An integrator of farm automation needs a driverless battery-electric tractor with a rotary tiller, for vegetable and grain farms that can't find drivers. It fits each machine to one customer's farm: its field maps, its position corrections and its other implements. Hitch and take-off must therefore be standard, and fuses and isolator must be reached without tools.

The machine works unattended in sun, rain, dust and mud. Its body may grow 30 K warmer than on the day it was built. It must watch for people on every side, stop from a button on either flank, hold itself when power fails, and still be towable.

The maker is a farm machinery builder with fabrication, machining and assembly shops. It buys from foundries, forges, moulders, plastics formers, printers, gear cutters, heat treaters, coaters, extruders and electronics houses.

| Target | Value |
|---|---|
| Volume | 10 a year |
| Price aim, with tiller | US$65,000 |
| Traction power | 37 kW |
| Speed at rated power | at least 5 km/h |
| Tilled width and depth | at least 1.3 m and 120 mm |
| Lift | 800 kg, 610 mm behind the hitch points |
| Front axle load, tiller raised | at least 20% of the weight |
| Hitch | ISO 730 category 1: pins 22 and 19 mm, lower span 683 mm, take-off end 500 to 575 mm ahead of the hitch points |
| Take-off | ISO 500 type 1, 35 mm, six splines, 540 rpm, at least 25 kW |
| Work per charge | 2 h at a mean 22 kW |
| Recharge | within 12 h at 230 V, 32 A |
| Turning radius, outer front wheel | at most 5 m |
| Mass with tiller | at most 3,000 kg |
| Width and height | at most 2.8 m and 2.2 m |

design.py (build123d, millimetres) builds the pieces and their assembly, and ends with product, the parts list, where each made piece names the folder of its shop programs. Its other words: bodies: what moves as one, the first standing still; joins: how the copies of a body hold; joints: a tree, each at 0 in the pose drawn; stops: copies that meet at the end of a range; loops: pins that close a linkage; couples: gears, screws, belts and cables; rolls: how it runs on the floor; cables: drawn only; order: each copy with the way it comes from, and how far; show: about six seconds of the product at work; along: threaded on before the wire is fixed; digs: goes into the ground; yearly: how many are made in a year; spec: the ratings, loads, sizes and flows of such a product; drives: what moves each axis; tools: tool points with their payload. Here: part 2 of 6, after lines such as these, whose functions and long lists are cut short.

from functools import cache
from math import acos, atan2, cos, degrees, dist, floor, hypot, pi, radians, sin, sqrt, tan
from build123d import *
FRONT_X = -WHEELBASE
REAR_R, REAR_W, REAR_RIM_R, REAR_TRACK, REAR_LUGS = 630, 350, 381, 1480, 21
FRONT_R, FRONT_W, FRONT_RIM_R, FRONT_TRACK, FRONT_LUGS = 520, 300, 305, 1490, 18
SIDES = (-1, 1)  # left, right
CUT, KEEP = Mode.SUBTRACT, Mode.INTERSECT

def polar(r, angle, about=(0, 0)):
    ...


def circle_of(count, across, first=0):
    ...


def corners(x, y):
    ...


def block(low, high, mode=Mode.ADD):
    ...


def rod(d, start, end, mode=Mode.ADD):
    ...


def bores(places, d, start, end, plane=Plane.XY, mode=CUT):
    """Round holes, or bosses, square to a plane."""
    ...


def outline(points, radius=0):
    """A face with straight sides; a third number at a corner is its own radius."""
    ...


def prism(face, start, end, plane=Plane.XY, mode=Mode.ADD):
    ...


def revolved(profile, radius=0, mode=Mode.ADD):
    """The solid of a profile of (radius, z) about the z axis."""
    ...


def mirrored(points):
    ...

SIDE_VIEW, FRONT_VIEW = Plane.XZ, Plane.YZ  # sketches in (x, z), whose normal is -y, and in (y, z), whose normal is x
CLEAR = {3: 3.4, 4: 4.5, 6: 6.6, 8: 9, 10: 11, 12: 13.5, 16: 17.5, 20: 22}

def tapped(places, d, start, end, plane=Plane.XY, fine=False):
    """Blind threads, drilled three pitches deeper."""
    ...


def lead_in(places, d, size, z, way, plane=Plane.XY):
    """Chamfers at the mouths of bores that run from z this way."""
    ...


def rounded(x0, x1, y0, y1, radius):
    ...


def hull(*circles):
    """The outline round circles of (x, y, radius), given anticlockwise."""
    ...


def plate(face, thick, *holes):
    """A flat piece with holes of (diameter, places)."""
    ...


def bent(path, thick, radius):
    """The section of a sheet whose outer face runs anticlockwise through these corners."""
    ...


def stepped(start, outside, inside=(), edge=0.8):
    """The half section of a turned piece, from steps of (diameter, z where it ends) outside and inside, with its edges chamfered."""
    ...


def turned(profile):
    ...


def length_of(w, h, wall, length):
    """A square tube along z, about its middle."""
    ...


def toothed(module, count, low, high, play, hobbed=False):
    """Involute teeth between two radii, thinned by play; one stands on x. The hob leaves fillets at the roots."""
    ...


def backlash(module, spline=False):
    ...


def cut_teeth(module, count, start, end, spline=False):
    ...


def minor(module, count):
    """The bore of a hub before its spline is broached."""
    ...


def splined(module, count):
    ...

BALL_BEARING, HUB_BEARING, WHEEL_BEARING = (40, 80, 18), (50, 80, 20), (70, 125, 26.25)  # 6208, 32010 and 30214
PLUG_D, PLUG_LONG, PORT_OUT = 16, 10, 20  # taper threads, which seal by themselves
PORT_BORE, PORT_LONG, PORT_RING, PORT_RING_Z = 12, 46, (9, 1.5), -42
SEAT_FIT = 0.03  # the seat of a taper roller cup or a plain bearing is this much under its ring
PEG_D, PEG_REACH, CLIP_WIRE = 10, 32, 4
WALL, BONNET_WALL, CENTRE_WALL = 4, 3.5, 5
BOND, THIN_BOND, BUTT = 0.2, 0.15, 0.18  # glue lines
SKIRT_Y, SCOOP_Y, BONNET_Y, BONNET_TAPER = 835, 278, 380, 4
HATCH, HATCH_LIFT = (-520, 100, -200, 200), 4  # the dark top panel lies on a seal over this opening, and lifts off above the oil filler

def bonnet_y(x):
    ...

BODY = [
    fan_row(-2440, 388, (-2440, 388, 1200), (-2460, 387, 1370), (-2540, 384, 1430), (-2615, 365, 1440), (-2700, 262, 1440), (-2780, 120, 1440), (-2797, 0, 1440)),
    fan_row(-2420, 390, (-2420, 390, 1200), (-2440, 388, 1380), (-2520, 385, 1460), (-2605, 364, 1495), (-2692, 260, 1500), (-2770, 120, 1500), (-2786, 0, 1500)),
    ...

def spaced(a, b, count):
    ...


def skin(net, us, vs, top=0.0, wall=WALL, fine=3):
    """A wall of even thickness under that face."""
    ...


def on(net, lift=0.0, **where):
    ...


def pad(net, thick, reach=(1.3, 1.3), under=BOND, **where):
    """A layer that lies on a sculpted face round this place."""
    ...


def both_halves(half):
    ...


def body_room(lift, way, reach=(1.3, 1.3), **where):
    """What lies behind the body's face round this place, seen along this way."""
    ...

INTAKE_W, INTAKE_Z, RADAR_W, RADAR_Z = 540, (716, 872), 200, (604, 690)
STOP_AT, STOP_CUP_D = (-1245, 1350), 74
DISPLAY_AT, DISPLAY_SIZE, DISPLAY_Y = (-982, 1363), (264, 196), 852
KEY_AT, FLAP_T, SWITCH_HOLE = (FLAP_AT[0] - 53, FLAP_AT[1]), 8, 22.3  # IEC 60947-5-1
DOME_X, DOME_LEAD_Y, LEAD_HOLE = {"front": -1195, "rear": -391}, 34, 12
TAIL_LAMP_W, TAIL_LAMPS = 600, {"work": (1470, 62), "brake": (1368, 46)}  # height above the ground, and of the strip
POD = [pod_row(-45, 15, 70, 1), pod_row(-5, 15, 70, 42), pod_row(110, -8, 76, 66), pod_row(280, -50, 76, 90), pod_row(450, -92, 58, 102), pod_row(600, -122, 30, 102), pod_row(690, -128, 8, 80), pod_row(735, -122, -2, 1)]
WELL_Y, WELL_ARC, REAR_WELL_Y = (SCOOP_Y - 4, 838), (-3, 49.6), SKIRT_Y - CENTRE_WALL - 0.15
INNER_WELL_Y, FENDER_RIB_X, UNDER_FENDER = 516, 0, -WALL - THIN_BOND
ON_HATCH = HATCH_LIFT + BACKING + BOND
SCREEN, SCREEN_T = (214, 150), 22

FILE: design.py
def make_display_housing():
    (x, z), (w, h) = DISPLAY_AT, DISPLAY_SIZE
    about = lambda w, h, r: rounded(x - w / 2, x + w / 2, z - h / 2, z + h / 2, r)
    with BuildPart() as housing:
        extrude(SIDE_VIEW.offset(-DISPLAY_Y) * about(w, h, 14), 190, taper=-4)
        fillet(housing.edges().group_by(Axis.Y)[-1], 5)
        prism(about(w - 14, h - 14, 8), SCREEN_T + 12 - DISPLAY_Y, -600, SIDE_VIEW, CUT)
        prism(about(SCREEN[0] + 1.2, SCREEN[1] + 1.2, 4), -DISPLAY_Y, SCREEN_T + 6 - DISPLAY_Y, SIDE_VIEW, CUT)
        prism(about(SCREEN[0] - 24, SCREEN[1] - 24, 4), -DISPLAY_Y, -600, SIDE_VIEW, CUT)
        add(body_room(BOND, (0, -1, 0), (2.6, 1.6), x=x, z=z), mode=CUT)
    return housing.part


def display():
    w, h = SCREEN
    with BuildPart() as screen:
        prism(rounded(-w / 2, w / 2, -h / 2, h / 2, 4), 0, SCREEN_T)
        prism(rounded(12 - w / 2, w / 2 - 12, 12 - h / 2, h / 2 - 12, 2), SCREEN_T - 1.5, SCREEN_T, mode=CUT)
    return screen.part


STOP_FLOOR_Y = 728


@cache
def make_stop_cup_right():
    with BuildPart() as cup:
        bores([STOP_AT], STOP_CUP_D, -820, 3 - STOP_FLOOR_Y, SIDE_VIEW, Mode.ADD)
        bores([STOP_AT], STOP_CUP_D - 6, -820, -STOP_FLOOR_Y, SIDE_VIEW)
        bores([STOP_AT], SWITCH_HOLE, -820, -600, SIDE_VIEW)
        add(body_room(2, (0, -1, 0), x=STOP_AT[0], z=STOP_AT[1]), mode=KEEP)
    return cup.part


def stop_button():
    return turned([(0, -48), (11, -48), (11, 0), (15, 0), (15, 10), (9, 10), (9, 18), (20, 18), (20, 24, 3), (12, 31, 20), (0, 31)])


WHIP_LONG, WHIP_BALL = 135, 20


def whip_mount():
    with BuildPart() as mount:
        revolved([(0, -22), (5, -22), (5, 0), (16, 0), (16, 5), (9, WHIP_BALL - 6), (0, WHIP_BALL - 6)])
        with Locations((0, 0, WHIP_BALL)):
            Sphere(13)
    return mount.part


def whip():
    """About the ball of its mount."""
    with BuildPart() as aerial:
        revolved([(0, 8), (7, 8), (7, 36), (5, 44), (4, WHIP_LONG, 3), (0, WHIP_LONG)])
        Sphere(13.05, mode=CUT)
    return aerial.part


DOME_D, PLINTH_H = 120, 10


def dome_lift(which):
    return BOND if which == "front" else ON_HATCH


def dome_z(which):
    return round(on(BODY, x=DOME_X[which], y=0).Z + dome_lift(which) + PLINTH_H)


def make_plinth(which):
    x = DOME_X[which]
    with BuildPart() as plinth:
        bores([(x, 0)], DOME_D - 26, dome_z(which) - 40, dome_z(which), mode=Mode.ADD)
        bores([(x, DOME_LEAD_Y)], LEAD_HOLE, 1700, 2000)
        add(both_halves(body_room(dome_lift(which), (0, 0, -1), (0.8, 0.6), x=x, y=20)), mode=CUT)
    return plinth.part


def dome():
    return turned([(0, 0), (DOME_D / 2 - 10, 0), (DOME_D / 2, 8), (DOME_D / 2, 16, 4), (DOME_D / 2 - 18, 32, 40), (0, 36)])


def tail_lamp(which):
    """The lens lies sunk in its frame."""
    z, high = TAIL_LAMPS[which]

    def layer(thick, under, frame):
        with BuildPart() as half:
            add(pad(BODY[20:], thick, (0.6, 1.2), under, y=170, z=z))
            prism(rounded(-TAIL_LAMP_W / 2, TAIL_LAMP_W / 2 + frame, z - high / 2 - frame, z + high / 2 + frame, high / 2 + frame - 2), 300, 700, FRONT_VIEW, KEEP)
        return half.part

    return both_halves(layer(7, BOND, 5) - layer(4, 5, -2))


POD_LAMP_V = (1.85, 2.45)


@cache
def pod_lamp_right():
    return skin(POD, (2.6, 6.1), POD_LAMP_V, BOND + 4, 4)
# ---------------------------------------------------------------- wheels, each about its z, which points to the right or outward
LUG_H, LUG_W, RIM_FLANGE, RIM_T = 42, 32, 25, 5


BEAD_GRIP = 4  # the bead is moulded this much under its seat


def tyre(r, width, rim_r, lugs):
    bead, half, foot, crown = rim_r - RIM_FLANGE - BEAD_GRIP, width / 2, width / 2 - 22, r - LUG_H
    air = [(crown - 32, half - 75), (crown - 75, half - 32), (rim_r + 70, half - 24), (rim_r, foot - 20), (bead - 1, foot - 20)]
    with BuildSketch(Plane.XZ) as section:
        with BuildLine():
            wall = ThreePointArc((rim_r + 2, foot), ((rim_r + r) / 2 - 15, half), (crown - 59, half - 15))
            tread = RadiusArc((crown, 0), (crown - 14, half - 57), -(r + 150))
            TangentArc(tread @ 1, wall @ 1, tangent=tread % 1)
            Polyline(wall @ 0, (bead, foot), (bead, 0))
            mirror(about=Plane.XZ)
        make_face()

    def lug(way):
        """A chevron bar, from the middle of the tread over the shoulder."""
        ribs = []
        for z, back, top, deep, wide in ((-14, 0, r - 0.2, 52, 1), (half * 0.14, 39, r - 0.2, 53, 1), (half * 0.36, 76, r - 0.2, 54, 1), (half * 0.7, 122, r - 9, 66, 1.05), (half - 2, 146, r - 22, 112, 1.2)):
            rib = [(top - deep, -LUG_W * wide * 0.8), (top, -LUG_W * wide / 2), (top, LUG_W * wide / 2), (top - deep, LUG_W * wide * 0.8)]
            ribs.append([Vector(*p, z * way).rotate(Axis.Z, -degrees(back / r)) for p in rib])
        facets = [f for a, b in zip(ribs, ribs[1:]) for k in range(4) for f in ((a[k - 1], a[k], b[k]), (a[k - 1], b[k], b[k - 1]))]
        return Solid(Shell([Face(Wire.make_polygon(f)) for f in (ribs[0], *facets, ribs[-1])])).fix()

    with BuildPart() as body:
        revolve(section.sketch, Axis.Z)
        add([bar.rotate(Axis.Z, (k + (way > 0) / 2) * 360 / lugs) for way in SIDES for bar in [lug(way)] for k in range(lugs)])
        revolved([(a, b * way) for way in SIDES for a, b in air[::way]], mode=CUT)
    return body.part


def rim_profile(rim_r, width):
    bead, foot = rim_r - RIM_FLANGE, width / 2 - 22
    tyre_side = [(rim_r, foot + 16), (rim_r, foot), (bead, foot), (bead, foot - 42), (bead - 22, foot - 60)]
    hub_side = [(bead - 22 - RIM_T, foot - 58), (bead - RIM_T, foot - 40), (bead - RIM_T, foot + RIM_T), (rim_r - 9, foot + RIM_T), (rim_r - RIM_T, foot + 16)]
    flip = lambda points: [(a, -b) for a, b in points[::-1]]
    return [*tyre_side, *flip(tyre_side), *flip(hub_side), *hub_side]


REAR_STUDS, REAR_PILOT, REAR_BOLTS = circle_of(8, 203.2, 90), 152.4, circle_of(8, 350, 90)  # eight-bolt hub
FRONT_STUDS, FRONT_PILOT = circle_of(6, 165, 90), 116
DISC_T, REAR_DISC_Z, FRONT_DISC_Z = 10, 10, -15  # the discs' inner faces, from the middle of the tyre


def wheel(rim_r, width, disc_z, boss_r, bore, bolts, gaps, gap_r, gap_depth):
    well = rim_r - RIM_FLANGE - 22 - RIM_T
    with BuildPart() as body:
        revolved([(bore / 2, disc_z), (boss_r, disc_z), (boss_r + 22, disc_z + 14), (well - 28, disc_z + 14), (well + 1, disc_z - 14), (well + 1, disc_z - 2), (well - 24, disc_z + 14 + DISC_T), (boss_r + 19, disc_z + 14 + DISC_T), (boss_r - 3, disc_z + DISC_T), (bore / 2, disc_z + DISC_T)])
        bores(circle_of(gaps, 2 * (well - gap_depth + gap_r), 20), 2 * gap_r, -60, 60)
        bores(bolts, 17, -60, 60)
        revolved(rim_profile(rim_r, width))
    return body.part


def rear_wheel():
    return wheel(REAR_RIM_R, REAR_W, REAR_DISC_Z, 208, 300, REAR_BOLTS, 6, 260, 62)


def front_wheel():
    with BuildPart() as body:
        add(wheel(FRONT_RIM_R, FRONT_W, FRONT_DISC_Z, 125, FRONT_PILOT + 0.4, FRONT_STUDS, 4, 2000, 22))
        bores(circle_of(3, 320, 0), 12, -60, 60)
    return body.part


# ---------------------------------------------------------------- reduction gearbox
# One serves traction and one the power take-off: 57/19 x 53/21 = 7.57. z runs along the shafts from the motor, x from output to input.
# The faces of all oil-filled housings are joined with anaerobic flange sealant.
FIRST_M, INPUT_TEETH, LAY_TEETH, SECOND_M, PINION_TEETH, OUTPUT_TEETH = 3, 19, 57, 4, 21, 53
LAY_X = SECOND_M * (PINION_TEETH + OUTPUT_TEETH) / 2
INPUT_X = LAY_X + FIRST_M * (INPUT_TEETH + LAY_TEETH) / 2
SHAFT_XS = (0, LAY_X, INPUT_X)
HALF_DEEP, HALF_FLOOR, HALF_Y, HALF_X, CAVITY_R = 75, 62, 148, (-134, 356), 118
BEARING_Z, SEAL, SPIGOT = 44, (40, 62, 7), (44, 61.95, 4)  # the spigots of motor and differential sit in the seals' bores
BOSS_Z, SEAT_Z, SEAL_Z = BEARING_Z + 1.5, BEARING_Z + BALL_BEARING[2] + 0.2, HALF_DEEP - SPIGOT[2] - SEAL[2] - 1
BOLT_Y = 132
MOUNT_BOLTS, MOTOR_BOLTS = corners(100, BOLT_Y), [(INPUT_X + x, y) for x, y in corners(66, BOLT_Y)]
CASE_DOWELS, DOWEL, OIL_PLUG, LEVEL_PLUG = [(-112, 105), (-112, -105)], (10, 24), (0, 34), (70, 80)  # it is filled at the level plug, from under the tractor
MOTOR_SPLINE, GEAR_SPLINE, AXLE_SPLINE = (1.5, 24), (2, 24), (3, 21)
FIRST_Z, SECOND_Z, STUB_END, STUB_LONG = (-42, -8), (-2, 42), 165, 76
DRAFT = 1.5
TRACTION_BOX, PTO_BOX = (Plane((x, 0, z), (0, 0, 1), (1, 0, 0)).location for x, z in ((-305, REAR_R), (275, 680)))
GEARBOXES = (TRACTION_BOX, PTO_BOX)
PTO_Z = PTO_BOX.position.Z


def gear_case_blank(stock=0):
    """The casting, with stock on the faces that are machined."""
    with BuildPart() as case:
        extrude(Plane((0, 0, HALF_DEEP + stock), (1, 0, 0), (0, 0, -1)) * rounded(*HALF_X, -HALF_Y, HALF_Y, 24), HALF_DEEP + 2 * stock, taper=DRAFT)
        extrude(Plane.XY.offset(-stock) * rounded(-CAVITY_R, HALF_X[1] - 14, -CAVITY_R, CAVITY_R, 100), HALF_FLOOR + stock, taper=DRAFT, mode=CUT)
        for x in SHAFT_XS:
            with Locations((x, 0, BOSS_Z)):
                Cone(50, 53, HALF_FLOOR - BEARING_Z, align=(Align.CENTER, Align.CENTER, Align.MIN))
    return case.part


def make_gear_case_half():
    with BuildPart() as case:
        add(gear_case_blank())
        bores([(x, 0) for x in SHAFT_XS], BALL_BEARING[1], 0, SEAT_Z)  # H7: the outer rings slide, so the shafts can grow
        lead_in([(x, 0) for x in SHAFT_XS], BALL_BEARING[1], 1, BOSS_Z, 1)
        bores([LEVEL_PLUG], PLUG_D, HALF_FLOOR, HALF_DEEP)
        bores([(x, 0) for x in SHAFT_XS], SEAL[1], 0, HALF_DEEP)
        bores(MOUNT_BOLTS + MOTOR_BOLTS, CLEAR[12], 0, HALF_DEEP)
        bores(CASE_DOWELS, DOWEL[0], 0, DOWEL[1] / 2 + 2)
        bores([OIL_PLUG], PLUG_D, HALF_X[1] - 20, HALF_X[1], FRONT_VIEW)
        bores([OIL_PLUG], PLUG_D, HALF_X[0], HALF_X[0] + 22, FRONT_VIEW)
    return case.part


def tip(module, count):
    return module * (count + 2)


JOURNAL, SHOULDER, JOURNAL_END = BALL_BEARING[0] + 0.01, 48, BEARING_Z + BALL_BEARING[2] - 1
INPUT_SPLINE_Z, LAY_SPLINE_Z, OUTPUT_SPLINE_Z = (-130, -92), (-BEARING_Z + 0.2, -19), (3, BEARING_Z - 0.2)
INPUT_SHAFT = stepped(INPUT_SPLINE_Z[0], [(tip(*MOTOR_SPLINE), INPUT_SPLINE_Z[1]), (32, -78), (JOURNAL, -BEARING_Z), (SHOULDER, FIRST_Z[0]), (tip(FIRST_M, INPUT_TEETH), FIRST_Z[1] + 2), (SHOULDER, BEARING_Z), (JOURNAL, JOURNAL_END)])
LAYSHAFT = stepped(-JOURNAL_END, [(JOURNAL, LAY_SPLINE_Z[0]), (tip(*GEAR_SPLINE), LAY_SPLINE_Z[1]), (42, SECOND_Z[0]), (tip(SECOND_M, PINION_TEETH), SECOND_Z[1]), (SHOULDER, BEARING_Z), (JOURNAL, JOURNAL_END)])
STUB_D, STUB_RIB, STUB_FLOOR, STUB_SLOT = 34.85, 8.6, 12.5, 5  # ISO 500 type 1
LOCK_ROOT, LOCK_R, LOCK_BACK = 29.4, 6.8, 38  # its locking groove
OUTPUT_SHAFT = stepped(-JOURNAL_END, [(JOURNAL, -BEARING_Z), (SHOULDER, -42), (60, -14), (42, OUTPUT_SPLINE_Z[0]), (tip(*GEAR_SPLINE), OUTPUT_SPLINE_Z[1]), (JOURNAL, 82), (STUB_D, STUB_END)])
LAY_GEAR = stepped(-BEARING_Z, [(58, FIRST_Z[0]), (tip(FIRST_M, LAY_TEETH), FIRST_Z[1]), (72, SECOND_Z[0])], [(minor(*GEAR_SPLINE), SECOND_Z[0])])
OUTPUT_GEAR = stepped(-14, [(76, SECOND_Z[0]), (tip(SECOND_M, OUTPUT_TEETH), SECOND_Z[1] - 2), (58, BEARING_Z)], [(minor(*GEAR_SPLINE), BEARING_Z)])
# What the hob cuts on each: module, teeth, from, to, and whether it is a spline.
HOBBED = {
    "input shaft": [(FIRST_M, INPUT_TEETH, FIRST_Z[0], FIRST_Z[1] + 2, False), (*MOTOR_SPLINE, *INPUT_SPLINE_Z, True)],
    "layshaft": [(SECOND_M, PINION_TEETH, *SECOND_Z, False), (*GEAR_SPLINE, *LAY_SPLINE_Z, True)],
    "output shaft": [(*GEAR_SPLINE, *OUTPUT_SPLINE_Z, True)],
    "lay gear": [(FIRST_M, LAY_TEETH, *FIRST_Z, False)],
    "output gear": [(SECOND_M, OUTPUT_TEETH, SECOND_Z[0], SECOND_Z[1] - 2, False)],
}


def geared(profile, name, spline=None):
    with BuildPart() as gear:
        revolved(profile)
        for teeth in HOBBED.get(name, ()):
            cut_teeth(*teeth)
        if spline:
            prism(splined(*spline), -1000, 1000, mode=CUT)
    return gear.part


def make_input_shaft():
    return geared(INPUT_SHAFT, "input shaft")


def make_layshaft():
    return geared(LAYSHAFT, "layshaft")


def make_lay_gear():
    return geared(LAY_GEAR, "lay gear", GEAR_SPLINE)


def make_output_gear():
    return geared(OUTPUT_GEAR, "output gear", GEAR_SPLINE)


def cut_stub(end):
    """Six splines that end at this z, and the groove in which a yoke locks."""
    across = (STUB_RIB + STUB_SLOT) / 2
    for k in range(6):
        with BuildSketch(Plane((0, 0, 0), (0, 0, 1), (*polar(1, 60 * k), 0)).offset(STUB_FLOOR)) as slots:
            with Locations([(end, side * across) for side in SIDES]):
                SlotCenterToCenter(2 * STUB_LONG, STUB_SLOT)
        extrude(slots.sketch, 10, mode=CUT)
    add(Solid.make_torus(LOCK_ROOT / 2 + LOCK_R, LOCK_R, Plane.XY.offset(end - LOCK_BACK)), mode=CUT)


def cut_socket(start, end):
    """The mate of that stub."""
    bores([(0, 0)], 29.4, start, end)
    for k in range(3):
        prism(Rot(0, 0, 60 * k) * rounded(-17.5, 17.5, -4.35, 4.35, 0), start, end, mode=CUT)


def make_output_shaft():
    with BuildPart() as shaft:
        add(geared(OUTPUT_SHAFT, "output shaft"))
        cut_stub(STUB_END)
    return shaft.part


MOTORS = {"traction": (290, 380), "PTO": (230, 330)}  # across, long
MOTOR_FLANGE, MOTOR_THREAD, MOTOR_PLUGS, MOTOR_PLUG_H = 26, 24, [(40, y) for y in (55, 0, -55)], 22


def motor_case(which):
    """About the input shaft; liquid-cooled, with its plugs on the far end."""
    across, long = MOTORS[which]
    face, end = -HALF_DEEP, -HALF_DEEP - long
    with BuildPart() as case:
        revolved(stepped(end, [(across - 30, end + 25), (across, end + 45), (across - 8, face - 50), (across, face)], [(0, end + 30), (60, end + 60), (across * 0.55 + 2, face - 40), (60, face)], 2))
        prism(rounded(-84, 84, -HALF_Y, HALF_Y, 16), face - MOTOR_FLANGE, face)
        bores([(0, 0)], SPIGOT[1], face, face + SPIGOT[2], mode=Mode.ADD)
        bores([(0, 0)], 60, face - MOTOR_FLANGE, face - 5)
        bores([(0, 0)], SPIGOT[0], face - 5, face + SPIGOT[2])
        bores(corners(66, BOLT_Y), 12, face - MOTOR_THREAD, face)
        bores(MOTOR_PLUGS, 32, end - MOTOR_PLUG_H, end, mode=Mode.ADD)
    return case.part


def motor_rotor(which):
    across, long = MOTORS[which]
    face, end = -HALF_DEEP, -HALF_DEEP - long
    with BuildPart() as rotor:
        revolved(stepped(end + 30.2, [(59.94, end + 60.2), (across * 0.55, face - 40.2), (59.94, face - 6)], [(0, INPUT_SPLINE_Z[0] - 3), (minor(*MOTOR_SPLINE), INPUT_SPLINE_Z[1] + 2), (42, face - 6)]))
        prism(splined(*MOTOR_SPLINE), INPUT_SPLINE_Z[0] - 3, face, mode=CUT)
    return rotor.part


# ---------------------------------------------------------------- centre case and differential, about the middle of the rear axle
AXLE = Pos(0, 0, REAR_R)
CASE_X, CASE_Y, CASE_Z, CASE_ROOM_Y, CASE_WALL = (-210, 200), 148, 178, 116, 14
SHIM_T = 2  # chosen at assembly, to fill what the welded frame leaves beside the case
PLATE_IN, CARRIER_DOWELS = CASE_Y + SHIM_T, [(side * BOLT_Y, side * 50) for side in SIDES]
CASE_MOUTH, CASE_PILOT, TRUMPET_BOLTS, CASE_THREAD = (110, 144), 100, circle_of(8, 264, 22.5), 26
CASE_ENDS = [(CASE_X[0], 1, [(y, x) for x, y in MOUNT_BOLTS]), (CASE_X[1], -1, [(y, x + PTO_Z - REAR_R) for x, y in MOUNT_BOLTS])]  # face, way in, threads in (y, z)
CASE_PLUGS, CASE_RECESS = [(side * 50, z) for z in (-128, 100) for side in SIDES], 6  # the lower two drain the oil, in a recess of the rear wall
CARRIER_T, BEVEL_RATIO, CROWN_R = 20, 4, 125
PILOT_LEAD_IN, LOCK_PORT, LOCK_PORT_Z = 1.5, (-160, 28), CASE_Z - 4  # oil through the case's roof closes the differential lock


def case_room(reach=0):
    """What the core fills: the oil room and the mouth for the differential."""
    with BuildPart() as room:
        block((CASE_X[0] + 20, -CASE_ROOM_Y, CASE_WALL + 4 - CASE_Z), (CASE_X[1] - CASE_WALL - CASE_RECESS, CASE_ROOM_Y, CASE_Z - CASE_WALL - 4))
        fillet(room.edges(), 20)
        prism(rounded(-CASE_MOUTH[0], CASE_MOUTH[0], -CASE_MOUTH[1], CASE_MOUTH[1], 40), CASE_X[0] - reach, CASE_X[0] + 45, FRONT_VIEW)
    return room.part


def centre_case_blank(stock=0):
    with BuildPart() as case:
        (x0, x1), step = CASE_X, CASE_PLUGS[0][1] + 22
        side = [(x0 - 5.5, -CASE_Z, 30), (x1 - CASE_RECESS, -CASE_Z, 20), (x1 - CASE_RECESS, step, 6), (x1 + 5.5, step + 14, 8), (x1 + 5.5, CASE_Z, 30), (x0 - 5.5, CASE_Z, 30)]
        extrude(SIDE_VIEW * outline(side), CASE_Y + stock, both=True, taper=DRAFT)
        if not stock:
            block((CASE_X[0], -CASE_Y, -CASE_Z), (CASE_X[1], CASE_Y, CASE_Z), KEEP)
    return case.part


def make_centre_case():
    with BuildPart() as case:
        add(centre_case_blank())
        add(case_room(), mode=CUT)
        bores([(0, 0)], CASE_PILOT, -CASE_Y, CASE_Y, SIDE_VIEW)
        for side in SIDES:
            bores(TRUMPET_BOLTS, 12, side * (CASE_ROOM_Y - 2), side * CASE_Y, SIDE_VIEW)
            lead_in([(0, 0)], CASE_PILOT, PILOT_LEAD_IN, side * CASE_Y, -side, SIDE_VIEW)
        bores([LOCK_PORT], PLUG_D, 0, CASE_Z)
        bores(CASE_PLUGS, PLUG_D, 0, CASE_X[1], FRONT_VIEW)
        bores(CARRIER_DOWELS, DOWEL[0], CASE_X[0], CASE_X[0] + DOWEL[1] / 2 + 2, FRONT_VIEW)
        for x, way, places in CASE_ENDS:
            tapped(places, 12, x, x + way * CASE_THREAD, FRONT_VIEW)
    return case.part


def make_case_shim():
    return plate(Face(Wire.make_circle(DRUM_D / 2)), SHIM_T, (CASE_PILOT + 4, [(0, 0)]), (CLEAR[12], TRUMPET_BOLTS))


def differential_carrier():
    with BuildPart() as carrier:
        prism(rounded(-HALF_Y, HALF_Y, -158, 158, 24), CASE_X[0] - CARRIER_T, CASE_X[0], FRONT_VIEW)
        bores(CASE_ENDS[0][2], CLEAR[12], -300, 0, FRONT_VIEW)
        hole, (y, z) = DOWEL[0] + 0.03, CARRIER_DOWELS[1]
        bores(CARRIER_DOWELS[:1], hole, -300, 0, FRONT_VIEW)
        prism(hull(*((y * out, z * out, hole / 2) for out in (0.99, 1.01))), -300, 0, FRONT_VIEW, CUT)  # the slot takes up the scatter of the dowels' distance
        rod(SPIGOT[1], (CASE_X[0] - CARRIER_T - SPIGOT[2], 0, 0), (CASE_X[0], 0, 0))
        rod(110, (CASE_X[0], 0, 0), (-135, 0, 0))
        bores([LOCK_PORT], 30, 0, LOCK_PORT_Z - PORT_LONG + 10, mode=Mode.ADD)
        bores([LOCK_PORT], PORT_BORE, LOCK_PORT_Z - PORT_LONG - 3, CASE_Z)
        for side in SIDES:
            prism(hull((0, 0, 66), (-205, 0, 62)) & rounded(CASE_X[0], 70, -70, 70, 0), side * 76, side * 98, SIDE_VIEW)
        bores([(0, 0)], 90, -100, 100, SIDE_VIEW)
        rod(SPIGOT[0], (-300, 0, 0), (-100, 0, 0), CUT)
        rod(60, (CASE_X[0] - 13, 0, 0), (-100, 0, 0), CUT)
        rod(80, (-205, 0, 0), (-150, 0, 0), CUT)
    return carrier.part


def differential_pinion():
    """In the traction gearbox's frame."""
    to_axle = -TRACTION_BOX.position.X
    cone = lambda s: (s / BEVEL_RATIO - 0.3, to_axle - s)
    with BuildPart() as pinion:
        revolved([(0, HALF_DEEP + 9), (29.97, HALF_DEEP + 9), (29.97, to_axle - 204.8), (39, to_axle - 204.8), (39, to_axle - 150.2), (29.97, to_axle - 150.2), (29.97, to_axle - CROWN_R), cone(CROWN_R), cone(85), (0, to_axle - 85)])
        bores([(0, 0)], 36, 0, STUB_END - STUB_LONG + 2)
        cut_socket(0, STUB_END + 2)
    return pinion.part


def differential_crown():
    """The crown wheel on the cage, along z."""
    cone = lambda s: (s, -s / BEVEL_RATIO - 0.3)
    outside = [(44.97, -98), (44.97, -75.8), (72, -75.8), (72, -56), (CROWN_R, -56), cone(CROWN_R), cone(85), (72, cone(85)[1]), (72, 75.8), (44.97, 75.8), (44.97, 98)]
    inside = [(35, 98), (35, 60), (55, 60), (55, 35), (25, 35), (25, -35), (55, -35), (55, -60), (35, -60), (35, -98)]
    return turned(outside + inside)


def side_gear():
    with BuildPart() as gear:
        revolved(stepped(35.2, [(108, 59.8), (69.94, 104)], [(0, 44), (minor(*GEAR_SPLINE), 104)]))
        prism(splined(*GEAR_SPLINE), 44, 104, mode=CUT)
    return gear.part


# ---------------------------------------------------------------- brake, planetary final drive and wheel shaft, z outward from the middle
FRAME_T, DRUM_D, DRUM_PILOT = 10, 290, 240
BRAKE_Z, RING_Z, TRUMPET_Z, TRUMPET_END = PLATE_IN + FRAME_T, 245, 295, 682
FINAL_M, SUN_TEETH, PLANET_TEETH, RING_TEETH = 4, 18, 18, 54
PLANETS = circle_of(3, FINAL_M * (SUN_TEETH + PLANET_TEETH))
PLANET_Z, PLANET_BUSH, PLANET_THRUST, PLANET_PIN_D, PLANET_PLAY = (251, 291), (30, 36, 40), (30.2, 44, 1.5), 32, 0.6
PIN_FOOT, CARRIER_Z = PLANET_Z[0] - PLANET_THRUST[2] - PLANET_PLAY / 2, (PLANET_Z[1] + PLANET_THRUST[2] + PLANET_PLAY / 2, 326)
WHEEL_BEARING_Z = (380, 640)
BRAKE_FLOOR, BRAKE_D, BRAKE_T, BRAKE_SCREWS = 176, 214, 50, circle_of(8, 186, 22.5)
BRAKE_PORT_Z, BRAKE_PORTS = 205, {"breather": 0, "level": 90, "drain": 180, "hose": 270}  # from the top toward the rear; the whole axle is filled at the breathers
O_RING, GROOVE_Z = (95, 3), (138, 142.2)
HUB_PLATE_Z, HUB_END, HUB_RECESS = (730, REAR_TRACK / 2 + REAR_DISC_Z), 790, 80
BRAKE_HOUSING = stepped(GROOVE_Z[0] - 4, [(CASE_PILOT - 0.05, GROOVE_Z[0]), (CASE_PILOT - 1.6 * O_RING[1], GROOVE_Z[1]), (CASE_PILOT - 0.05, BRAKE_Z), (DRUM_D, RING_Z), (DRUM_PILOT - 0.05, RING_Z + 3)], [(70, BRAKE_FLOOR), (BRAKE_D + 0.05, BRAKE_FLOOR + 6), (BRAKE_D + 6, RING_Z + 3)])
RING_BORE, RING_ROOT = FINAL_M * (RING_TEETH - 1.5), FINAL_M * (RING_TEETH + 2.5)
RING_GEAR = stepped(RING_Z, [(DRUM_D, TRUMPET_Z)], [(DRUM_PILOT, RING_Z + 4), (RING_BORE, TRUMPET_Z - 4), (DRUM_PILOT, TRUMPET_Z)])
SUN_SPLINE_Z, SUN_END = (45, 222), PLANET_Z[1] - 0.2
SUN_SHAFT = stepped(SUN_SPLINE_Z[0], [(tip(*GEAR_SPLINE), SUN_SPLINE_Z[1]), (42, PLANET_Z[0] - 2), (tip(FINAL_M, SUN_TEETH), SUN_END), (28, 301)])
PLANET_GEAR = stepped(PLANET_Z[0], [(tip(FINAL_M, PLANET_TEETH), PLANET_Z[1])], [(PLANET_BUSH[1], PLANET_Z[1])])
PLANET_PIN = stepped(PIN_FOOT, [(PLANET_BUSH[0] - 0.06, CARRIER_Z[0] + 0.5), (PLANET_PIN_D + 0.07, CARRIER_Z[1]), (38, CARRIER_Z[1] + 4)], edge=0.6)  # its head holds it one way, its end washer the other
AXLE_SPLINES, SPLINE_NECK = ((323, 357), (710, HUB_END - 23)), 55
WHEEL_SHIM, HUB_SHIM = (21, 54, 1), (17, 48, 1)  # packs under the end washers set the play of the taper rollers
PLANET_CARRIER = stepped(CARRIER_Z[0], [(200, CARRIER_Z[1]), (92, WHEEL_BEARING_Z[0])], [(80, AXLE_SPLINES[0][0] - 1), (minor(*AXLE_SPLINE), WHEEL_BEARING_Z[0])])
COLLAR_Z, AXLE_SEAL = WHEEL_BEARING_Z[1] + WHEEL_BEARING[2], (90, WHEEL_BEARING[1], 12)
WHEEL_SHAFT = stepped(AXLE_SPLINES[0][0], [(tip(*AXLE_SPLINE), AXLE_SPLINES[0][1]), (SPLINE_NECK, WHEEL_BEARING_Z[0]), (WHEEL_BEARING[0] + 0.012, COLLAR_Z), (AXLE_SEAL[0], TRUMPET_END + 2), (SPLINE_NECK, AXLE_SPLINES[1][0]), (tip(*AXLE_SPLINE), AXLE_SPLINES[1][1])])
REAR_HUB = stepped(TRUMPET_END + 2, [(120, 706), (240, HUB_PLATE_Z[0]), (REAR_PILOT - 0.1, HUB_END)], [(minor(*AXLE_SPLINE), HUB_END - 22), (HUB_RECESS, HUB_END)])
HOBBED |= {
    "sun shaft": [(FINAL_M, SUN_TEETH, PLANET_Z[0] - 2, SUN_END, False), (*GEAR_SPLINE, *SUN_SPLINE_Z, True)],
    "planet gear": [(FINAL_M, PLANET_TEETH, *PLANET_Z, False)],
    "wheel shaft": [(*AXLE_SPLINE, *zs, True) for zs in AXLE_SPLINES],
}
SEAT_R, TRUMPET_FLANGE, TRUMPET_NOSE = (WHEEL_BEARING[1] - SEAT_FIT) / 2, TRUMPET_Z + 25, 78
TRUMPET_SKIN = [(117, TRUMPET_FLANGE), (117, TRUMPET_FLANGE + 8), (113, 346), (82, 395), (74, 430), (70, 600), (TRUMPET_NOSE, 635), (TRUMPET_NOSE, TRUMPET_END)]
TRUMPET_CORE = [(56, WHEEL_BEARING_Z[1]), (56, WHEEL_BEARING_Z[0] + WHEEL_BEARING[2])]
TRUMPET_BELL = [(70, 372), (102, 335), (104, TRUMPET_Z - 3)]
TRUMPET = [(DRUM_PILOT / 2 - 0.025, TRUMPET_Z - 3), (DRUM_PILOT / 2 - 0.025, TRUMPET_Z), (DRUM_D / 2, TRUMPET_Z), (DRUM_D / 2, TRUMPET_FLANGE), *TRUMPET_SKIN, (SEAT_R + 1, TRUMPET_END), (SEAT_R, TRUMPET_END - 1), (SEAT_R, TRUMPET_CORE[0][1]), *TRUMPET_CORE, (SEAT_R, TRUMPET_CORE[1][1]), (SEAT_R, 373), (SEAT_R + 1, 372), *TRUMPET_BELL]


def make_brake_housing():
    with BuildPart() as housing:
        revolved(BRAKE_HOUSING)
        bores(TRUMPET_BOLTS, CLEAR[12], BRAKE_Z, RING_Z)
        bores(BRAKE_SCREWS, 10, BRAKE_Z, BRAKE_FLOOR)
        for angle in BRAKE_PORTS.values():
            rod(PLUG_D, (0, 0, BRAKE_PORT_Z), (*polar(DRUM_D, angle), BRAKE_PORT_Z), CUT)
    return housing.part

def brake_body():
    with BuildPart() as body:
        revolved(stepped(BRAKE_FLOOR, [(BRAKE_D, BRAKE_FLOOR + BRAKE_T)], [(76, BRAKE_FLOOR + 14), (166, BRAKE_FLOOR + 36), (76, BRAKE_FLOOR + BRAKE_T)]))
        bores(BRAKE_SCREWS, CLEAR[10], BRAKE_FLOOR, RING_Z)
        bores([(0, BRAKE_PORT_Z)], PORT_BORE, -BRAKE_D / 2 - 1, 13 - BRAKE_D / 2, FRONT_VIEW)
    return body.part


def brake_discs():
    return geared(stepped(BRAKE_FLOOR + 2, [(74, BRAKE_FLOOR + 14.3), (164, BRAKE_FLOOR + 35.7), (74, SUN_SPLINE_Z[1])], [(minor(*GEAR_SPLINE), SUN_SPLINE_Z[1])]), "brake", GEAR_SPLINE)


def ring_teeth():
    return Rot(0, 0, 180 / RING_TEETH) * toothed(FINAL_M, RING_TEETH, RING_BORE / 2 - 0.05, RING_ROOT / 2, -backlash(FINAL_M))


def make_ring_gear():
    with BuildPart() as gear:
        revolved(RING_GEAR)
        prism(ring_teeth(), RING_Z, TRUMPET_Z, mode=CUT)
        bores(TRUMPET_BOLTS, CLEAR[12], RING_Z, TRUMPET_Z)
    return gear.part


def make_sun_shaft():
    return geared(SUN_SHAFT, "sun shaft")


def make_planet_gear():
    return geared(PLANET_GEAR, "planet gear")


def make_planet_pin():
    return with_thread(PLANET_PIN, 10, (PIN_FOOT, 1))


def make_planet_carrier():
    with BuildPart() as carrier:
        add(geared(PLANET_CARRIER, "planet carrier", AXLE_SPLINE))
        bores(PLANETS, PLANET_PIN_D, *CARRIER_Z)
    return carrier.part


def make_trumpet():
    with BuildPart() as trumpet:
        revolved(TRUMPET)
        bores(TRUMPET_BOLTS, CLEAR[12], TRUMPET_Z, TRUMPET_FLANGE)
    return trumpet.part


def make_wheel_shaft():
    with BuildPart() as shaft:
        add(geared(WHEEL_SHAFT, "wheel shaft"))
        tapped([(0, 0)], 20, AXLE_SPLINES[0][0], AXLE_SPLINES[0][0] + 36)
        tapped([(0, 0)], 20, AXLE_SPLINES[1][1], AXLE_SPLINES[1][1] - 36)
    return shaft.part


def make_rear_hub():
    with BuildPart() as hub:
        add(geared(REAR_HUB, "rear hub", AXLE_SPLINE))
        bores(REAR_STUDS, 16, 700, HUB_PLATE_Z[0])
    return hub.part


def make_hub_plate():
    return plate(Face(Wire.make_circle(196)), HUB_PLATE_Z[1] - HUB_PLATE_Z[0], (REAR_PILOT + 0.4, [(0, 0)]), (CLEAR[16], REAR_STUDS), (16, REAR_BOLTS))


# ---------------------------------------------------------------- frame
RAIL_Y, RAIL_Z, RAIL_X = PLATE_IN + 1.5 * FRAME_T, (600, 800), (-2790, -300)
PIVOT_Z, BEAM_HALF, ROCK = 629, 54, 8
NOTCH_Z = PIVOT_Z + BEAM_HALF / cos(radians(ROCK)) + (RAIL_Y + FRAME_T / 2) * tan(radians(ROCK))  # the front axle's stop
LINK_PIVOT, LIFT_SHAFT, RAM_PIVOT, TOP_PIVOT = (150, 400), (420, 1040), (-120, 1165), (492, 975)
LINK_BAR_D, RAM_PIN_D, LIFT_BOLTS = 60, 50, mirrored([(80, 45), (36, -85)])
SHIELD_X, SHIELD_Z, SHIELD_T, SHIELD_BOLTS = (368, 555), (640, 830), 3, [(400, 790), (470, 790)]
BATTERY_X, BEARER, BEARER_LONG, BEARER_PITCH, BATTERY_BOLT_Y = -1810, (60, 40, 4), 500, 720, 215
BEARER_TOP, OUTRIGGER_X = RAIL_Z[1] + BEARER[1], -905
POST, POST_XS, POST_FOOT, DECK_Z, DECK_T, DECK_X, DECK_Y = (40, 40, 4), (-965, -330), 700, 1060, 4, (-1005, -245), 450
POST_Y, DECK_MID = RAIL_Y + FRAME_T / 2 + POST[0] / 2, sum(DECK_X) / 2
DECK_BOLT_XS, DECK_BEARER_X = (-955, DECK_MID, -296), (POST_XS[0] - POST[0] / 2, DECK_X[1])
DECK_BAR, WEB_LONG = (40, 15), BEARER_PITCH - BEARER[0]
BULKHEAD_X, BULKHEAD_TOP, BULKHEAD_Y, SHEET = BATTERY_X - BEARER_PITCH - BEARER[0] / 2, 1430, 354, 4
RADAR_AT, RADAR_BOLTS, RADAR_LEAD, RADAR_HOLE = sum(RADAR_Z) / 2, corners(50, 25), (0, 740), 24
RADAR_HALF, RADAR_STEM = (68, 42), (24, 170)  # half of a radar's back; half the width of its plate's stem, and the stem's reach
SIDE_RADAR_Y, REAR_RADAR_Z, HITCH_PLATE_END = 720, 1170, 530
BALLAST_BOLTS = [(-2740, 640), (-2640, 640)]  # a carrier for front weights hangs here, under the nose, when the implement is heavier than 450 kg


def make_rail():
    (x0, x1), (z0, z1) = RAIL_X, RAIL_Z
    notch = [(FRONT_X - 170, z0, 40), (FRONT_X - 90, NOTCH_Z, 20), (FRONT_X + 170, NOTCH_Z, 20), (FRONT_X + 270, z0, 40)]
    return plate(outline([(x0, z0), *notch, (x1, z0), (x1, z1), (x0, z1)]), FRAME_T, (70, [(x, 700) for x in (-2380, -1480, -1260)]), (CLEAR[20], BALLAST_BOLTS))


def make_hitch_plate():
    x, z = LIFT_SHAFT
    edge = [(-520, 610, 10), (-270, 610, 60), (-150, 450, 60), (100, 335, 60), (230, 335, 60), (290, 520, 200), (HITCH_PLATE_END, 800, 100), (HITCH_PLATE_END, z + 72, 15), (x + 41, z + 72, 4), (x + 41, z - 41, 40), (x - 41, z - 41, 40), (x - 41, z + 72, 4), (120, z + 72, 200), (-80, 1228, 60), (-185, 1228, 60), (-215, 900, 120), (-330, 795, 60), (-520, 795, 10)]
    with BuildPart() as side:
        prism(outline(edge), 0, FRAME_T)
        prism(outline([(-110, 850), (330, 850), (260, 1020), (-100, 1060)], 40), 0, FRAME_T, mode=CUT)
        bores([(0, REAR_R)], CASE_PILOT + 6, 0, FRAME_T)  # the pilot's O-ring passes untouched
        bores([(a, REAR_R + b) for a, b in TRUMPET_BOLTS], CLEAR[12], 0, FRAME_T)
        bores([LINK_PIVOT], LINK_BAR_D + 0.4, 0, FRAME_T)
        bores([RAM_PIVOT], RAM_PIN_D + 0.4, 0, FRAME_T)
        bores([(x + a, z + b) for a, b in LIFT_BOLTS], CLEAR[20], 0, FRAME_T)
        bores(SHIELD_BOLTS, 8, 0, FRAME_T)
    return side.part


def make_frame_web():
    """Three of them brace the rails against side forces."""
    half = RAIL_Y + FRAME_T / 2
    return plate(rounded(-WEB_LONG / 2, WEB_LONG / 2, -half, half, 0), SHEET, (70, [(x, 0) for x in spaced(-180, 180, 2)]))


def make_pto_shield():
    """The master shield of ISO 500."""
    (x0, x1), (z0, z1) = SHIELD_X, SHIELD_Z
    with BuildPart() as shield:
        prism(bent([(PLATE_IN, z0), (PLATE_IN, z1), (-PLATE_IN, z1), (-PLATE_IN, z0)], SHIELD_T, SHIELD_T), x0, x1, FRONT_VIEW)
        prism(outline([(x0, z0, 10), (x1, z0, 60), (x1, z1), (x0, z1)]), -PLATE_IN, PLATE_IN, SIDE_VIEW, KEEP)
        bores(SHIELD_BOLTS, CLEAR[8], -PLATE_IN, PLATE_IN, SIDE_VIEW)
    return shield.part


def make_front_plate():
    return plate(rounded(-185, 185, *RAIL_Z, 12), FRAME_T, (CLEAR[6], [(y, RADAR_AT + z) for y, z in RADAR_BOLTS]), (RADAR_HOLE, [RADAR_LEAD]))


def make_radar_plate():
    """One carries a radar behind each skirt, and one under the tail"""
    (x, y), (stem, reach) = RADAR_HALF, RADAR_STEM
    return plate(outline(mirrored([(stem, -reach, 0), (stem, -y - 25, 20), (x, -y, 10), (x, y, 10)])), FRAME_T, (CLEAR[6], RADAR_BOLTS))


CHEEK_T, KINGPIN_D = 15, 50


def make_pivot_cheek():
    inside = RAIL_Y - FRAME_T / 2
    return plate(outline(mirrored([(-inside, RAIL_Z[1]), (-inside, 712), (-48, PIVOT_Z - 54, 50)])), CHEEK_T, (KINGPIN_D + 0.4, [(0, PIVOT_Z)]))


def drilled_tube(section, long, d, access, places):
    """Holes along y, at (x, z). Each bolt clamps one wall only, and its tool goes in through the other."""
    with BuildPart() as tube:
        add(length_of(*section, long))
        bores(places, d, 0, section[1] / 2, SIDE_VIEW)
        bores(places, access, -section[1] / 2, 0, SIDE_VIEW)
    return tube.part


def make_battery_bearer():
    return drilled_tube(BEARER, BEARER_LONG, CLEAR[12], 25, [(0, side * BATTERY_BOLT_Y) for side in SIDES])


# The shell stands on six rubber mounts, which take up its growth in the sun and the frame's twist
BRACKET, BRACKET_LONG, MOUNT_IN, MOUNT = (60, 8), 64, 44, (40, 30)
SKIRT_INSIDE = REAR_WELL_Y


def shell_mount():
    return turned(stepped(0, [MOUNT, (8, MOUNT[1] + 12)], [(8, 10), (0, MOUNT[1] + 12)], 0))


def make_outrigger():
    return drilled_tube(BEARER, 2 * SKIRT_Y - 44, CLEAR[8], 15, [(0, side * (SKIRT_INSIDE - MOUNT_IN)) for side in SIDES])


def make_shell_bracket():
    leg, thick = BRACKET
    with BuildPart() as angle:
        prism(outline([(0, 0), (leg, 0), (leg, thick), (thick, thick), (thick, leg), (0, leg)]), -BRACKET_LONG / 2, BRACKET_LONG / 2)
        bores([(MOUNT_IN, 0)], 8, -thick, 0, SIDE_VIEW)
    return angle.part


def bracket_at(x, y, z, turn, side):
    """Its heel lies on the shell's inner face, and its mount stands at this z."""
    inward = Vector(*polar(1, side * (turn - 90)), 0)
    return Plane((x, side * y, z + MOUNT[1] + BRACKET[1]), inward, Vector(0, 0, 1).cross(inward)).location


FRONT_BRACKET_X, REAR_BRACKET_X = -2522, -315
BRACKETS = [bracket_at(*where, side) for where in ((FRONT_BRACKET_X, bonnet_y(FRONT_BRACKET_X) - BONNET_WALL - BOND, BULKHEAD_TOP, BONNET_TAPER), (OUTRIGGER_X, SKIRT_INSIDE, BEARER_TOP, 0), (REAR_BRACKET_X, INNER_WELL_Y - THIN_BOND, DECK_Z + DECK_T, 0)) for side in SIDES]
BRACKET_BOLTS = [(place * Pos(MOUNT_IN, MOUNT[1] + BRACKET[1], 0)).position for place in BRACKETS]
POST_LONG = DECK_Z - DECK_BAR[1] - POST_FOOT


def make_deck_post():
    return length_of(*POST, POST_LONG)


def make_deck_bearer():
    (wide, thick), (x0, x1) = DECK_BAR, DECK_BEARER_X
    with BuildPart() as bar:
        block((-wide / 2, -thick / 2, 0), (wide / 2, thick / 2, x1 - x0))
        bores([(0, x - x0) for x in DECK_BOLT_XS], 8, -thick, thick, SIDE_VIEW)
    return bar.part


TOP_TUBE, TOP_TUBE_AT, TOP_BALL, LUG_T = (60, 60, 5), (485, 895), 44, 15  # ISO 730 category 1


def make_top_link_tube():
    return length_of(*TOP_TUBE, 2 * PLATE_IN)


def make_top_link_lug():
    x, z = TOP_TUBE_AT[0], TOP_TUBE_AT[1] + TOP_TUBE[1] / 2
    return plate(outline([(x - 26, z), (x + 30, z), (TOP_PIVOT[0] + 28, TOP_PIVOT[1] + 28, 26), (TOP_PIVOT[0] - 28, TOP_PIVOT[1] + 28, 26)]), FRAME_T, (19.3, [TOP_PIVOT]), (PEG_D, [polar(PEG_REACH, -90, TOP_PIVOT)]))


FAN_Z, FAN_D, RADIATOR_BOLTS = 1110, 340, corners(175, 190)
FLANK_LANE_Y, FLANK_LANE_ZS, LANE_HOLE = 270, (914, 1200), 50  # where hoses and leads pass beside the battery
LANES = [(side * FLANK_LANE_Y, z) for side in SIDES for z in FLANK_LANE_ZS]
LAMP_POSTS, STUD_XS, STUD_Y = [(282, 1030), (270, 1350)], {"front": -2520, "rear": -1880, "hatch": -232}, 130


def make_bulkhead():
    front = BULKHEAD_X - SHEET
    with BuildPart() as wall:
        prism(bent([(-2486, BULKHEAD_TOP), (front, BULKHEAD_TOP), (front, RAIL_Z[1])], SHEET, SHEET), -BULKHEAD_Y, BULKHEAD_Y, SIDE_VIEW)
        through = dict(start=front, end=BULKHEAD_X, plane=FRONT_VIEW)
        bores([(0, FAN_Z)], FAN_D, **through)
        bores([(y, FAN_Z + z) for y, z in RADIATOR_BOLTS] + [(side * y, z) for y, z in LAMP_POSTS for side in SIDES], CLEAR[6], **through)
        bores(LANES, LANE_HOLE, **through)
        bores([(p.X, p.Y) for p in BRACKET_BOLTS[:2]], CLEAR[8], BULKHEAD_TOP - SHEET, BULKHEAD_TOP)
        bores([(STUD_XS["front"], side * STUD_Y) for side in SIDES], CLEAR[6], BULKHEAD_TOP - SHEET, BULKHEAD_TOP)
    return wall.part


# Two hoops carry the humps through saddles
HOOP_TUBE, HOOP_R, HOOP_Y, HOOP_TOP, HOOP_XS, SADDLE_Y = (30, 2), 150, 420, 1700, {"front": -975, "rear": -275}, 150


def make_hoop():
    top = HOOP_TOP - DECK_Z - DECK_T
    with BuildPart() as hoop:
        with BuildLine(FRONT_VIEW) as path:
            FilletPolyline((-HOOP_Y, 0), (-HOOP_Y, top), (HOOP_Y, top), (HOOP_Y, 0), radius=HOOP_R)
        with BuildSketch(Plane((0, -HOOP_Y, 0))) as section:
            Circle(HOOP_TUBE[0] / 2)
            Circle(HOOP_TUBE[0] / 2 - HOOP_TUBE[1], mode=CUT)
        sweep(section.sketch, path.line)
    return hoop.part


@cache
def make_saddle(which):
    """The front one bridges the tape along the spine; the rear one is the right of a pair beside the hatch."""
    x, (y0, y1) = HOOP_XS[which], (-SADDLE_Y, SADDLE_Y) if which == "front" else (HATCH[3] + 12, HOOP_Y - HOOP_R - 2)
    with BuildPart() as saddle:
        block((x - 22, y0, HOOP_TOP), (x + 22, y1, 1950))
        if which == "front":
            add(both_halves(body_room(-BOND - CENTRE_WALL, (0, 0, -1), (0.7, 0.8), x=x, y=70)), mode=KEEP)
            prism(rounded(-70, 70, HOOP_TOP + 30, 2000, 30), x - 30, x + 30, FRONT_VIEW, CUT)
        else:
            add(body_room(-BOND - WALL, (0, 0, -1), (0.5, 0.5), x=x, y=(y0 + y1) / 2), mode=KEEP)
        rod(HOOP_TUBE[0] + 0.1, (x, y0, HOOP_TOP), (x, y1, HOOP_TOP), CUT)
        for y in (y0 + 28, y1 - 28):
            prism(rounded(y - 16, y + 16, HOOP_TOP + 26, HOOP_TOP + 84, 14), x - 30, x + 30, FRONT_VIEW, CUT)
    return saddle.part


BRIDGE = (30, 8)  # a flat between each hoop's legs carries the cables across the deck


def make_cable_bridge():
    return plate(rounded(0, BRIDGE[0], -HOOP_Y, HOOP_Y, 0), BRIDGE[1], (HOOP_TUBE[0] + 0.2, [(0, side * HOOP_Y) for side in SIDES]))


# The lid pops on to four ball studs and the hatch on to two
STUD_ZS = {"front": BULKHEAD_TOP, "rear": BULKHEAD_TOP, "hatch": HOOP_TOP + HOOP_TUBE[0] / 2 + SHEET}
STUD_BALL, SOCKET = (11, 12), (24, 16)  # across, high
STUD_SHANK = 12


def ball_stud():
    with BuildPart() as stud:
        revolved([(0, -STUD_SHANK), (3, -STUD_SHANK), (3, 0), (7, 0), (7, 3), (3.5, 3), (3.5, STUD_BALL[1]), (0, STUD_BALL[1])])
        with Locations((0, 0, STUD_BALL[1])):
            Sphere(STUD_BALL[0] / 2)
    return stud.part


def stud_socket():
    with BuildPart() as socket:
        revolved([(6.5, 3.2), (SOCKET[0] / 2, 3.2), (SOCKET[0] / 2, 3.2 + SOCKET[1]), (2, 3.2 + SOCKET[1]), (2, STUD_BALL[1]), (4.8, STUD_BALL[1]), (4.8, 6)])
        with Locations((0, 0, STUD_BALL[1])):
            Sphere(STUD_BALL[0] / 2 + 0.02, mode=CUT)
    return socket.part


def make_stud_plate():
    x = STUD_XS["hatch"]
    return plate(rounded(HOOP_XS["rear"] - 12, x + 18, -STUD_Y - 20, STUD_Y + 20, 8), SHEET, (CLEAR[6], [(x, side * STUD_Y) for side in SIDES]))


def make_lid_foot(which):
    x, base = STUD_XS[which], STUD_ZS[which] + 5
    with BuildPart() as foot:
        block((x - 17, -STUD_Y - 18, base), (x + 17, STUD_Y + 18, base + 315))
        add(both_halves(body_room((HATCH_LIFT if which == "hatch" else -WALL) - BOND, (0, 0, -1), (0.6, 0.9), x=x, y=70)), mode=KEEP)
        bores([(x, side * STUD_Y) for side in SIDES], SOCKET[0] + 0.2, base, STUD_ZS[which] + 3.2 + SOCKET[1])
        prism(rounded(22 - STUD_Y, STUD_Y - 22, base - 30, on(BODY, x=x, y=STUD_Y).Z - 66, 25), x - 30, x + 30, FRONT_VIEW, CUT)
    return foot.part


# ---------------------------------------------------------------- front axle and steering, x from the axle
FRONT = Pos(FRONT_X, 0, 0)
KINGPIN_Y, BEAM_T, BOSS_D, BOSS_HALF, BUSH = 610, 8, 75, 61, (KINGPIN_D, 55, 40)
THRUST, ARM_T, ARM_TURN, ARM_TIE, ARM_RAM = (KINGPIN_D, 70, 14), 20, 14, 186, 140
EYE, EYE_BALL, BALL_HALF = (29, 50, 18), 35, 12.5  # ISO 12240-4, series K, 20
BUTT_TOP = PIVOT_Z - BOSS_HALF - THRUST[2]
ARM_TOP = 2 * FRONT_R - BUTT_TOP
STEERING_RANGE, STEER_ANCHOR, STEER_Z, TIE_Z = (-30, 36), (116, -150), ARM_TOP + BALL_HALF, ARM_TOP - ARM_T - BALL_HALF
HUB_BEARINGS, HUB_FACE, HUB_SEAL = (72, 133), FRONT_TRACK / 2 + FRONT_DISC_Z - KINGPIN_Y, (60, HUB_BEARING[1], 8)  # from the kingpin
STUB_TIP = HUB_BEARINGS[1] + HUB_BEARING[2] + 0.05 - HUB_SHIM[2]  # the washer seats on its shims, and leaves the bearings their play
AXLE_BOSS = stepped(-BOSS_HALF, [(BOSS_D, BEAM_HALF), (BOSS_D + 6, BOSS_HALF)], [(BUSH[1], BOSS_HALF)])
KINGPIN_SEAL, SKIRT_END, NIPPLE_TURN = (THRUST[1], 78, 5), 1 - BOSS_HALF - THRUST[2], 30  # the boss's skirt shuts the thrust bearing in with the grease
KINGPIN_BOSS = stepped(SKIRT_END, [(88, -BEAM_HALF), (BOSS_D, BOSS_HALF)], [(KINGPIN_SEAL[1], SKIRT_END + KINGPIN_SEAL[2]), (THRUST[1] + 0.5, -BOSS_HALF), (BUSH[1], BOSS_HALF)])
KINGPIN = stepped(ARM_TOP - ARM_T, [(KINGPIN_D + 0.05, BUTT_TOP - 1), (KINGPIN_D - 0.06, PIVOT_Z + BOSS_HALF + 0.6)])
PIVOT_GRIP = 2 * (BOSS_HALF + 0.8 + CHEEK_T)
PIVOT_PIN = stepped(-8, [(64, 0), (KINGPIN_D - 0.06, PIVOT_GRIP - 0.5)])
STUB_AXLE = stepped(-45, [(100, 50), (HUB_SEAL[0], HUB_BEARINGS[0]), (HUB_BEARING[0], STUB_TIP)])
HUB_FLANGE = 18  # the wheel's bolts are screwed through it from behind, and stand as studs
FRONT_HUB = stepped(62, [(110, HUB_FACE - HUB_FLANGE), (200, HUB_FACE), (FRONT_PILOT, 165)], [(HUB_BEARING[1] - SEAT_FIT, HUB_BEARINGS[0] + HUB_BEARING[2]), (72, HUB_BEARINGS[1]), (HUB_BEARING[1] - SEAT_FIT, 165)])
LUG_Z, ANCHOR_T, POST_D, POST_END = PIVOT_Z - BEAM_HALF + BEAM_T, 25, 50, STEER_Z + BALL_HALF
STEERING_POST = stepped(POST_END, [(44, POST_END + 22), (POST_D + 6, LUG_Z), (POST_D, LUG_Z + ANCHOR_T)])


def arm_point(reach, side):
    return polar(reach, -side * ARM_TURN, (0, side * KINGPIN_Y))


def make_beam_web():
    return plate(rounded(-KINGPIN_Y, KINGPIN_Y, BEAM_T - BEAM_HALF, BEAM_HALF - BEAM_T, 0), BEAM_T, (BOSS_D + 0.3, [(0, 0)]))


def make_beam_flange():
    return plate(hull(*[(0, side * KINGPIN_Y, BEAM_HALF + 4) for side in SIDES]), BEAM_T, (BOSS_D + 0.3, [(0, side * KINGPIN_Y) for side in SIDES]))


def make_axle_boss():
    return turned(AXLE_BOSS)


def make_kingpin_boss():
    with BuildPart() as boss:
        revolved(KINGPIN_BOSS)
        rod(6, (0, 0, 0), (BOSS_D, 0, 0), CUT)
    return boss.part


def with_thread(profile, d, *ends, fine=False):
    """A turned piece with a thread in these ends, each (z, way in)."""
    with BuildPart() as piece:
        revolved(profile)
        for z, way in ends:
            tapped([(0, 0)], d, z, z + way * 1.8 * d, fine=fine)
    return piece.part


def last(profile):
    return max(z for _, z, *_ in profile)


def make_kingpin():
    return with_thread(KINGPIN, 16, (last(KINGPIN), -1))


def make_pivot_pin():
    return with_thread(PIVOT_PIN, 16, (last(PIVOT_PIN), -1))


def make_stub_axle():
    half = BUTT_TOP - FRONT_R
    with BuildPart() as stub:
        add(with_thread(STUB_AXLE, 16, (last(STUB_AXLE), -1)))
        for side in SIDES:
            prism(rounded(-60, 60, side * half, side * 60, 0), -50, 50, mode=CUT)
        bores([(0, 0)], KINGPIN_D, -half, half, SIDE_VIEW)
    return stub.part


def make_steering_arm():
    return plate(hull((0, 0, 46), (ARM_TIE, 0, 25)), ARM_T, (KINGPIN_D + 0.4, [(0, 0)]), (20, [(ARM_RAM, 0), (ARM_TIE, 0)]))


def make_front_hub():
    with BuildPart() as hub:
        revolved(FRONT_HUB)
        bores(FRONT_STUDS, 16, 0, HUB_FACE)
    return hub.part


def make_steering_lug():
    x, y = STEER_ANCHOR
    return plate(outline([(BEAM_HALF, y - 105), (x + 52, y - 40, 45), (x + 52, y + 52, 45), (BEAM_HALF, y + 45)]), ANCHOR_T, (POST_D + 0.4, [STEER_ANCHOR]))
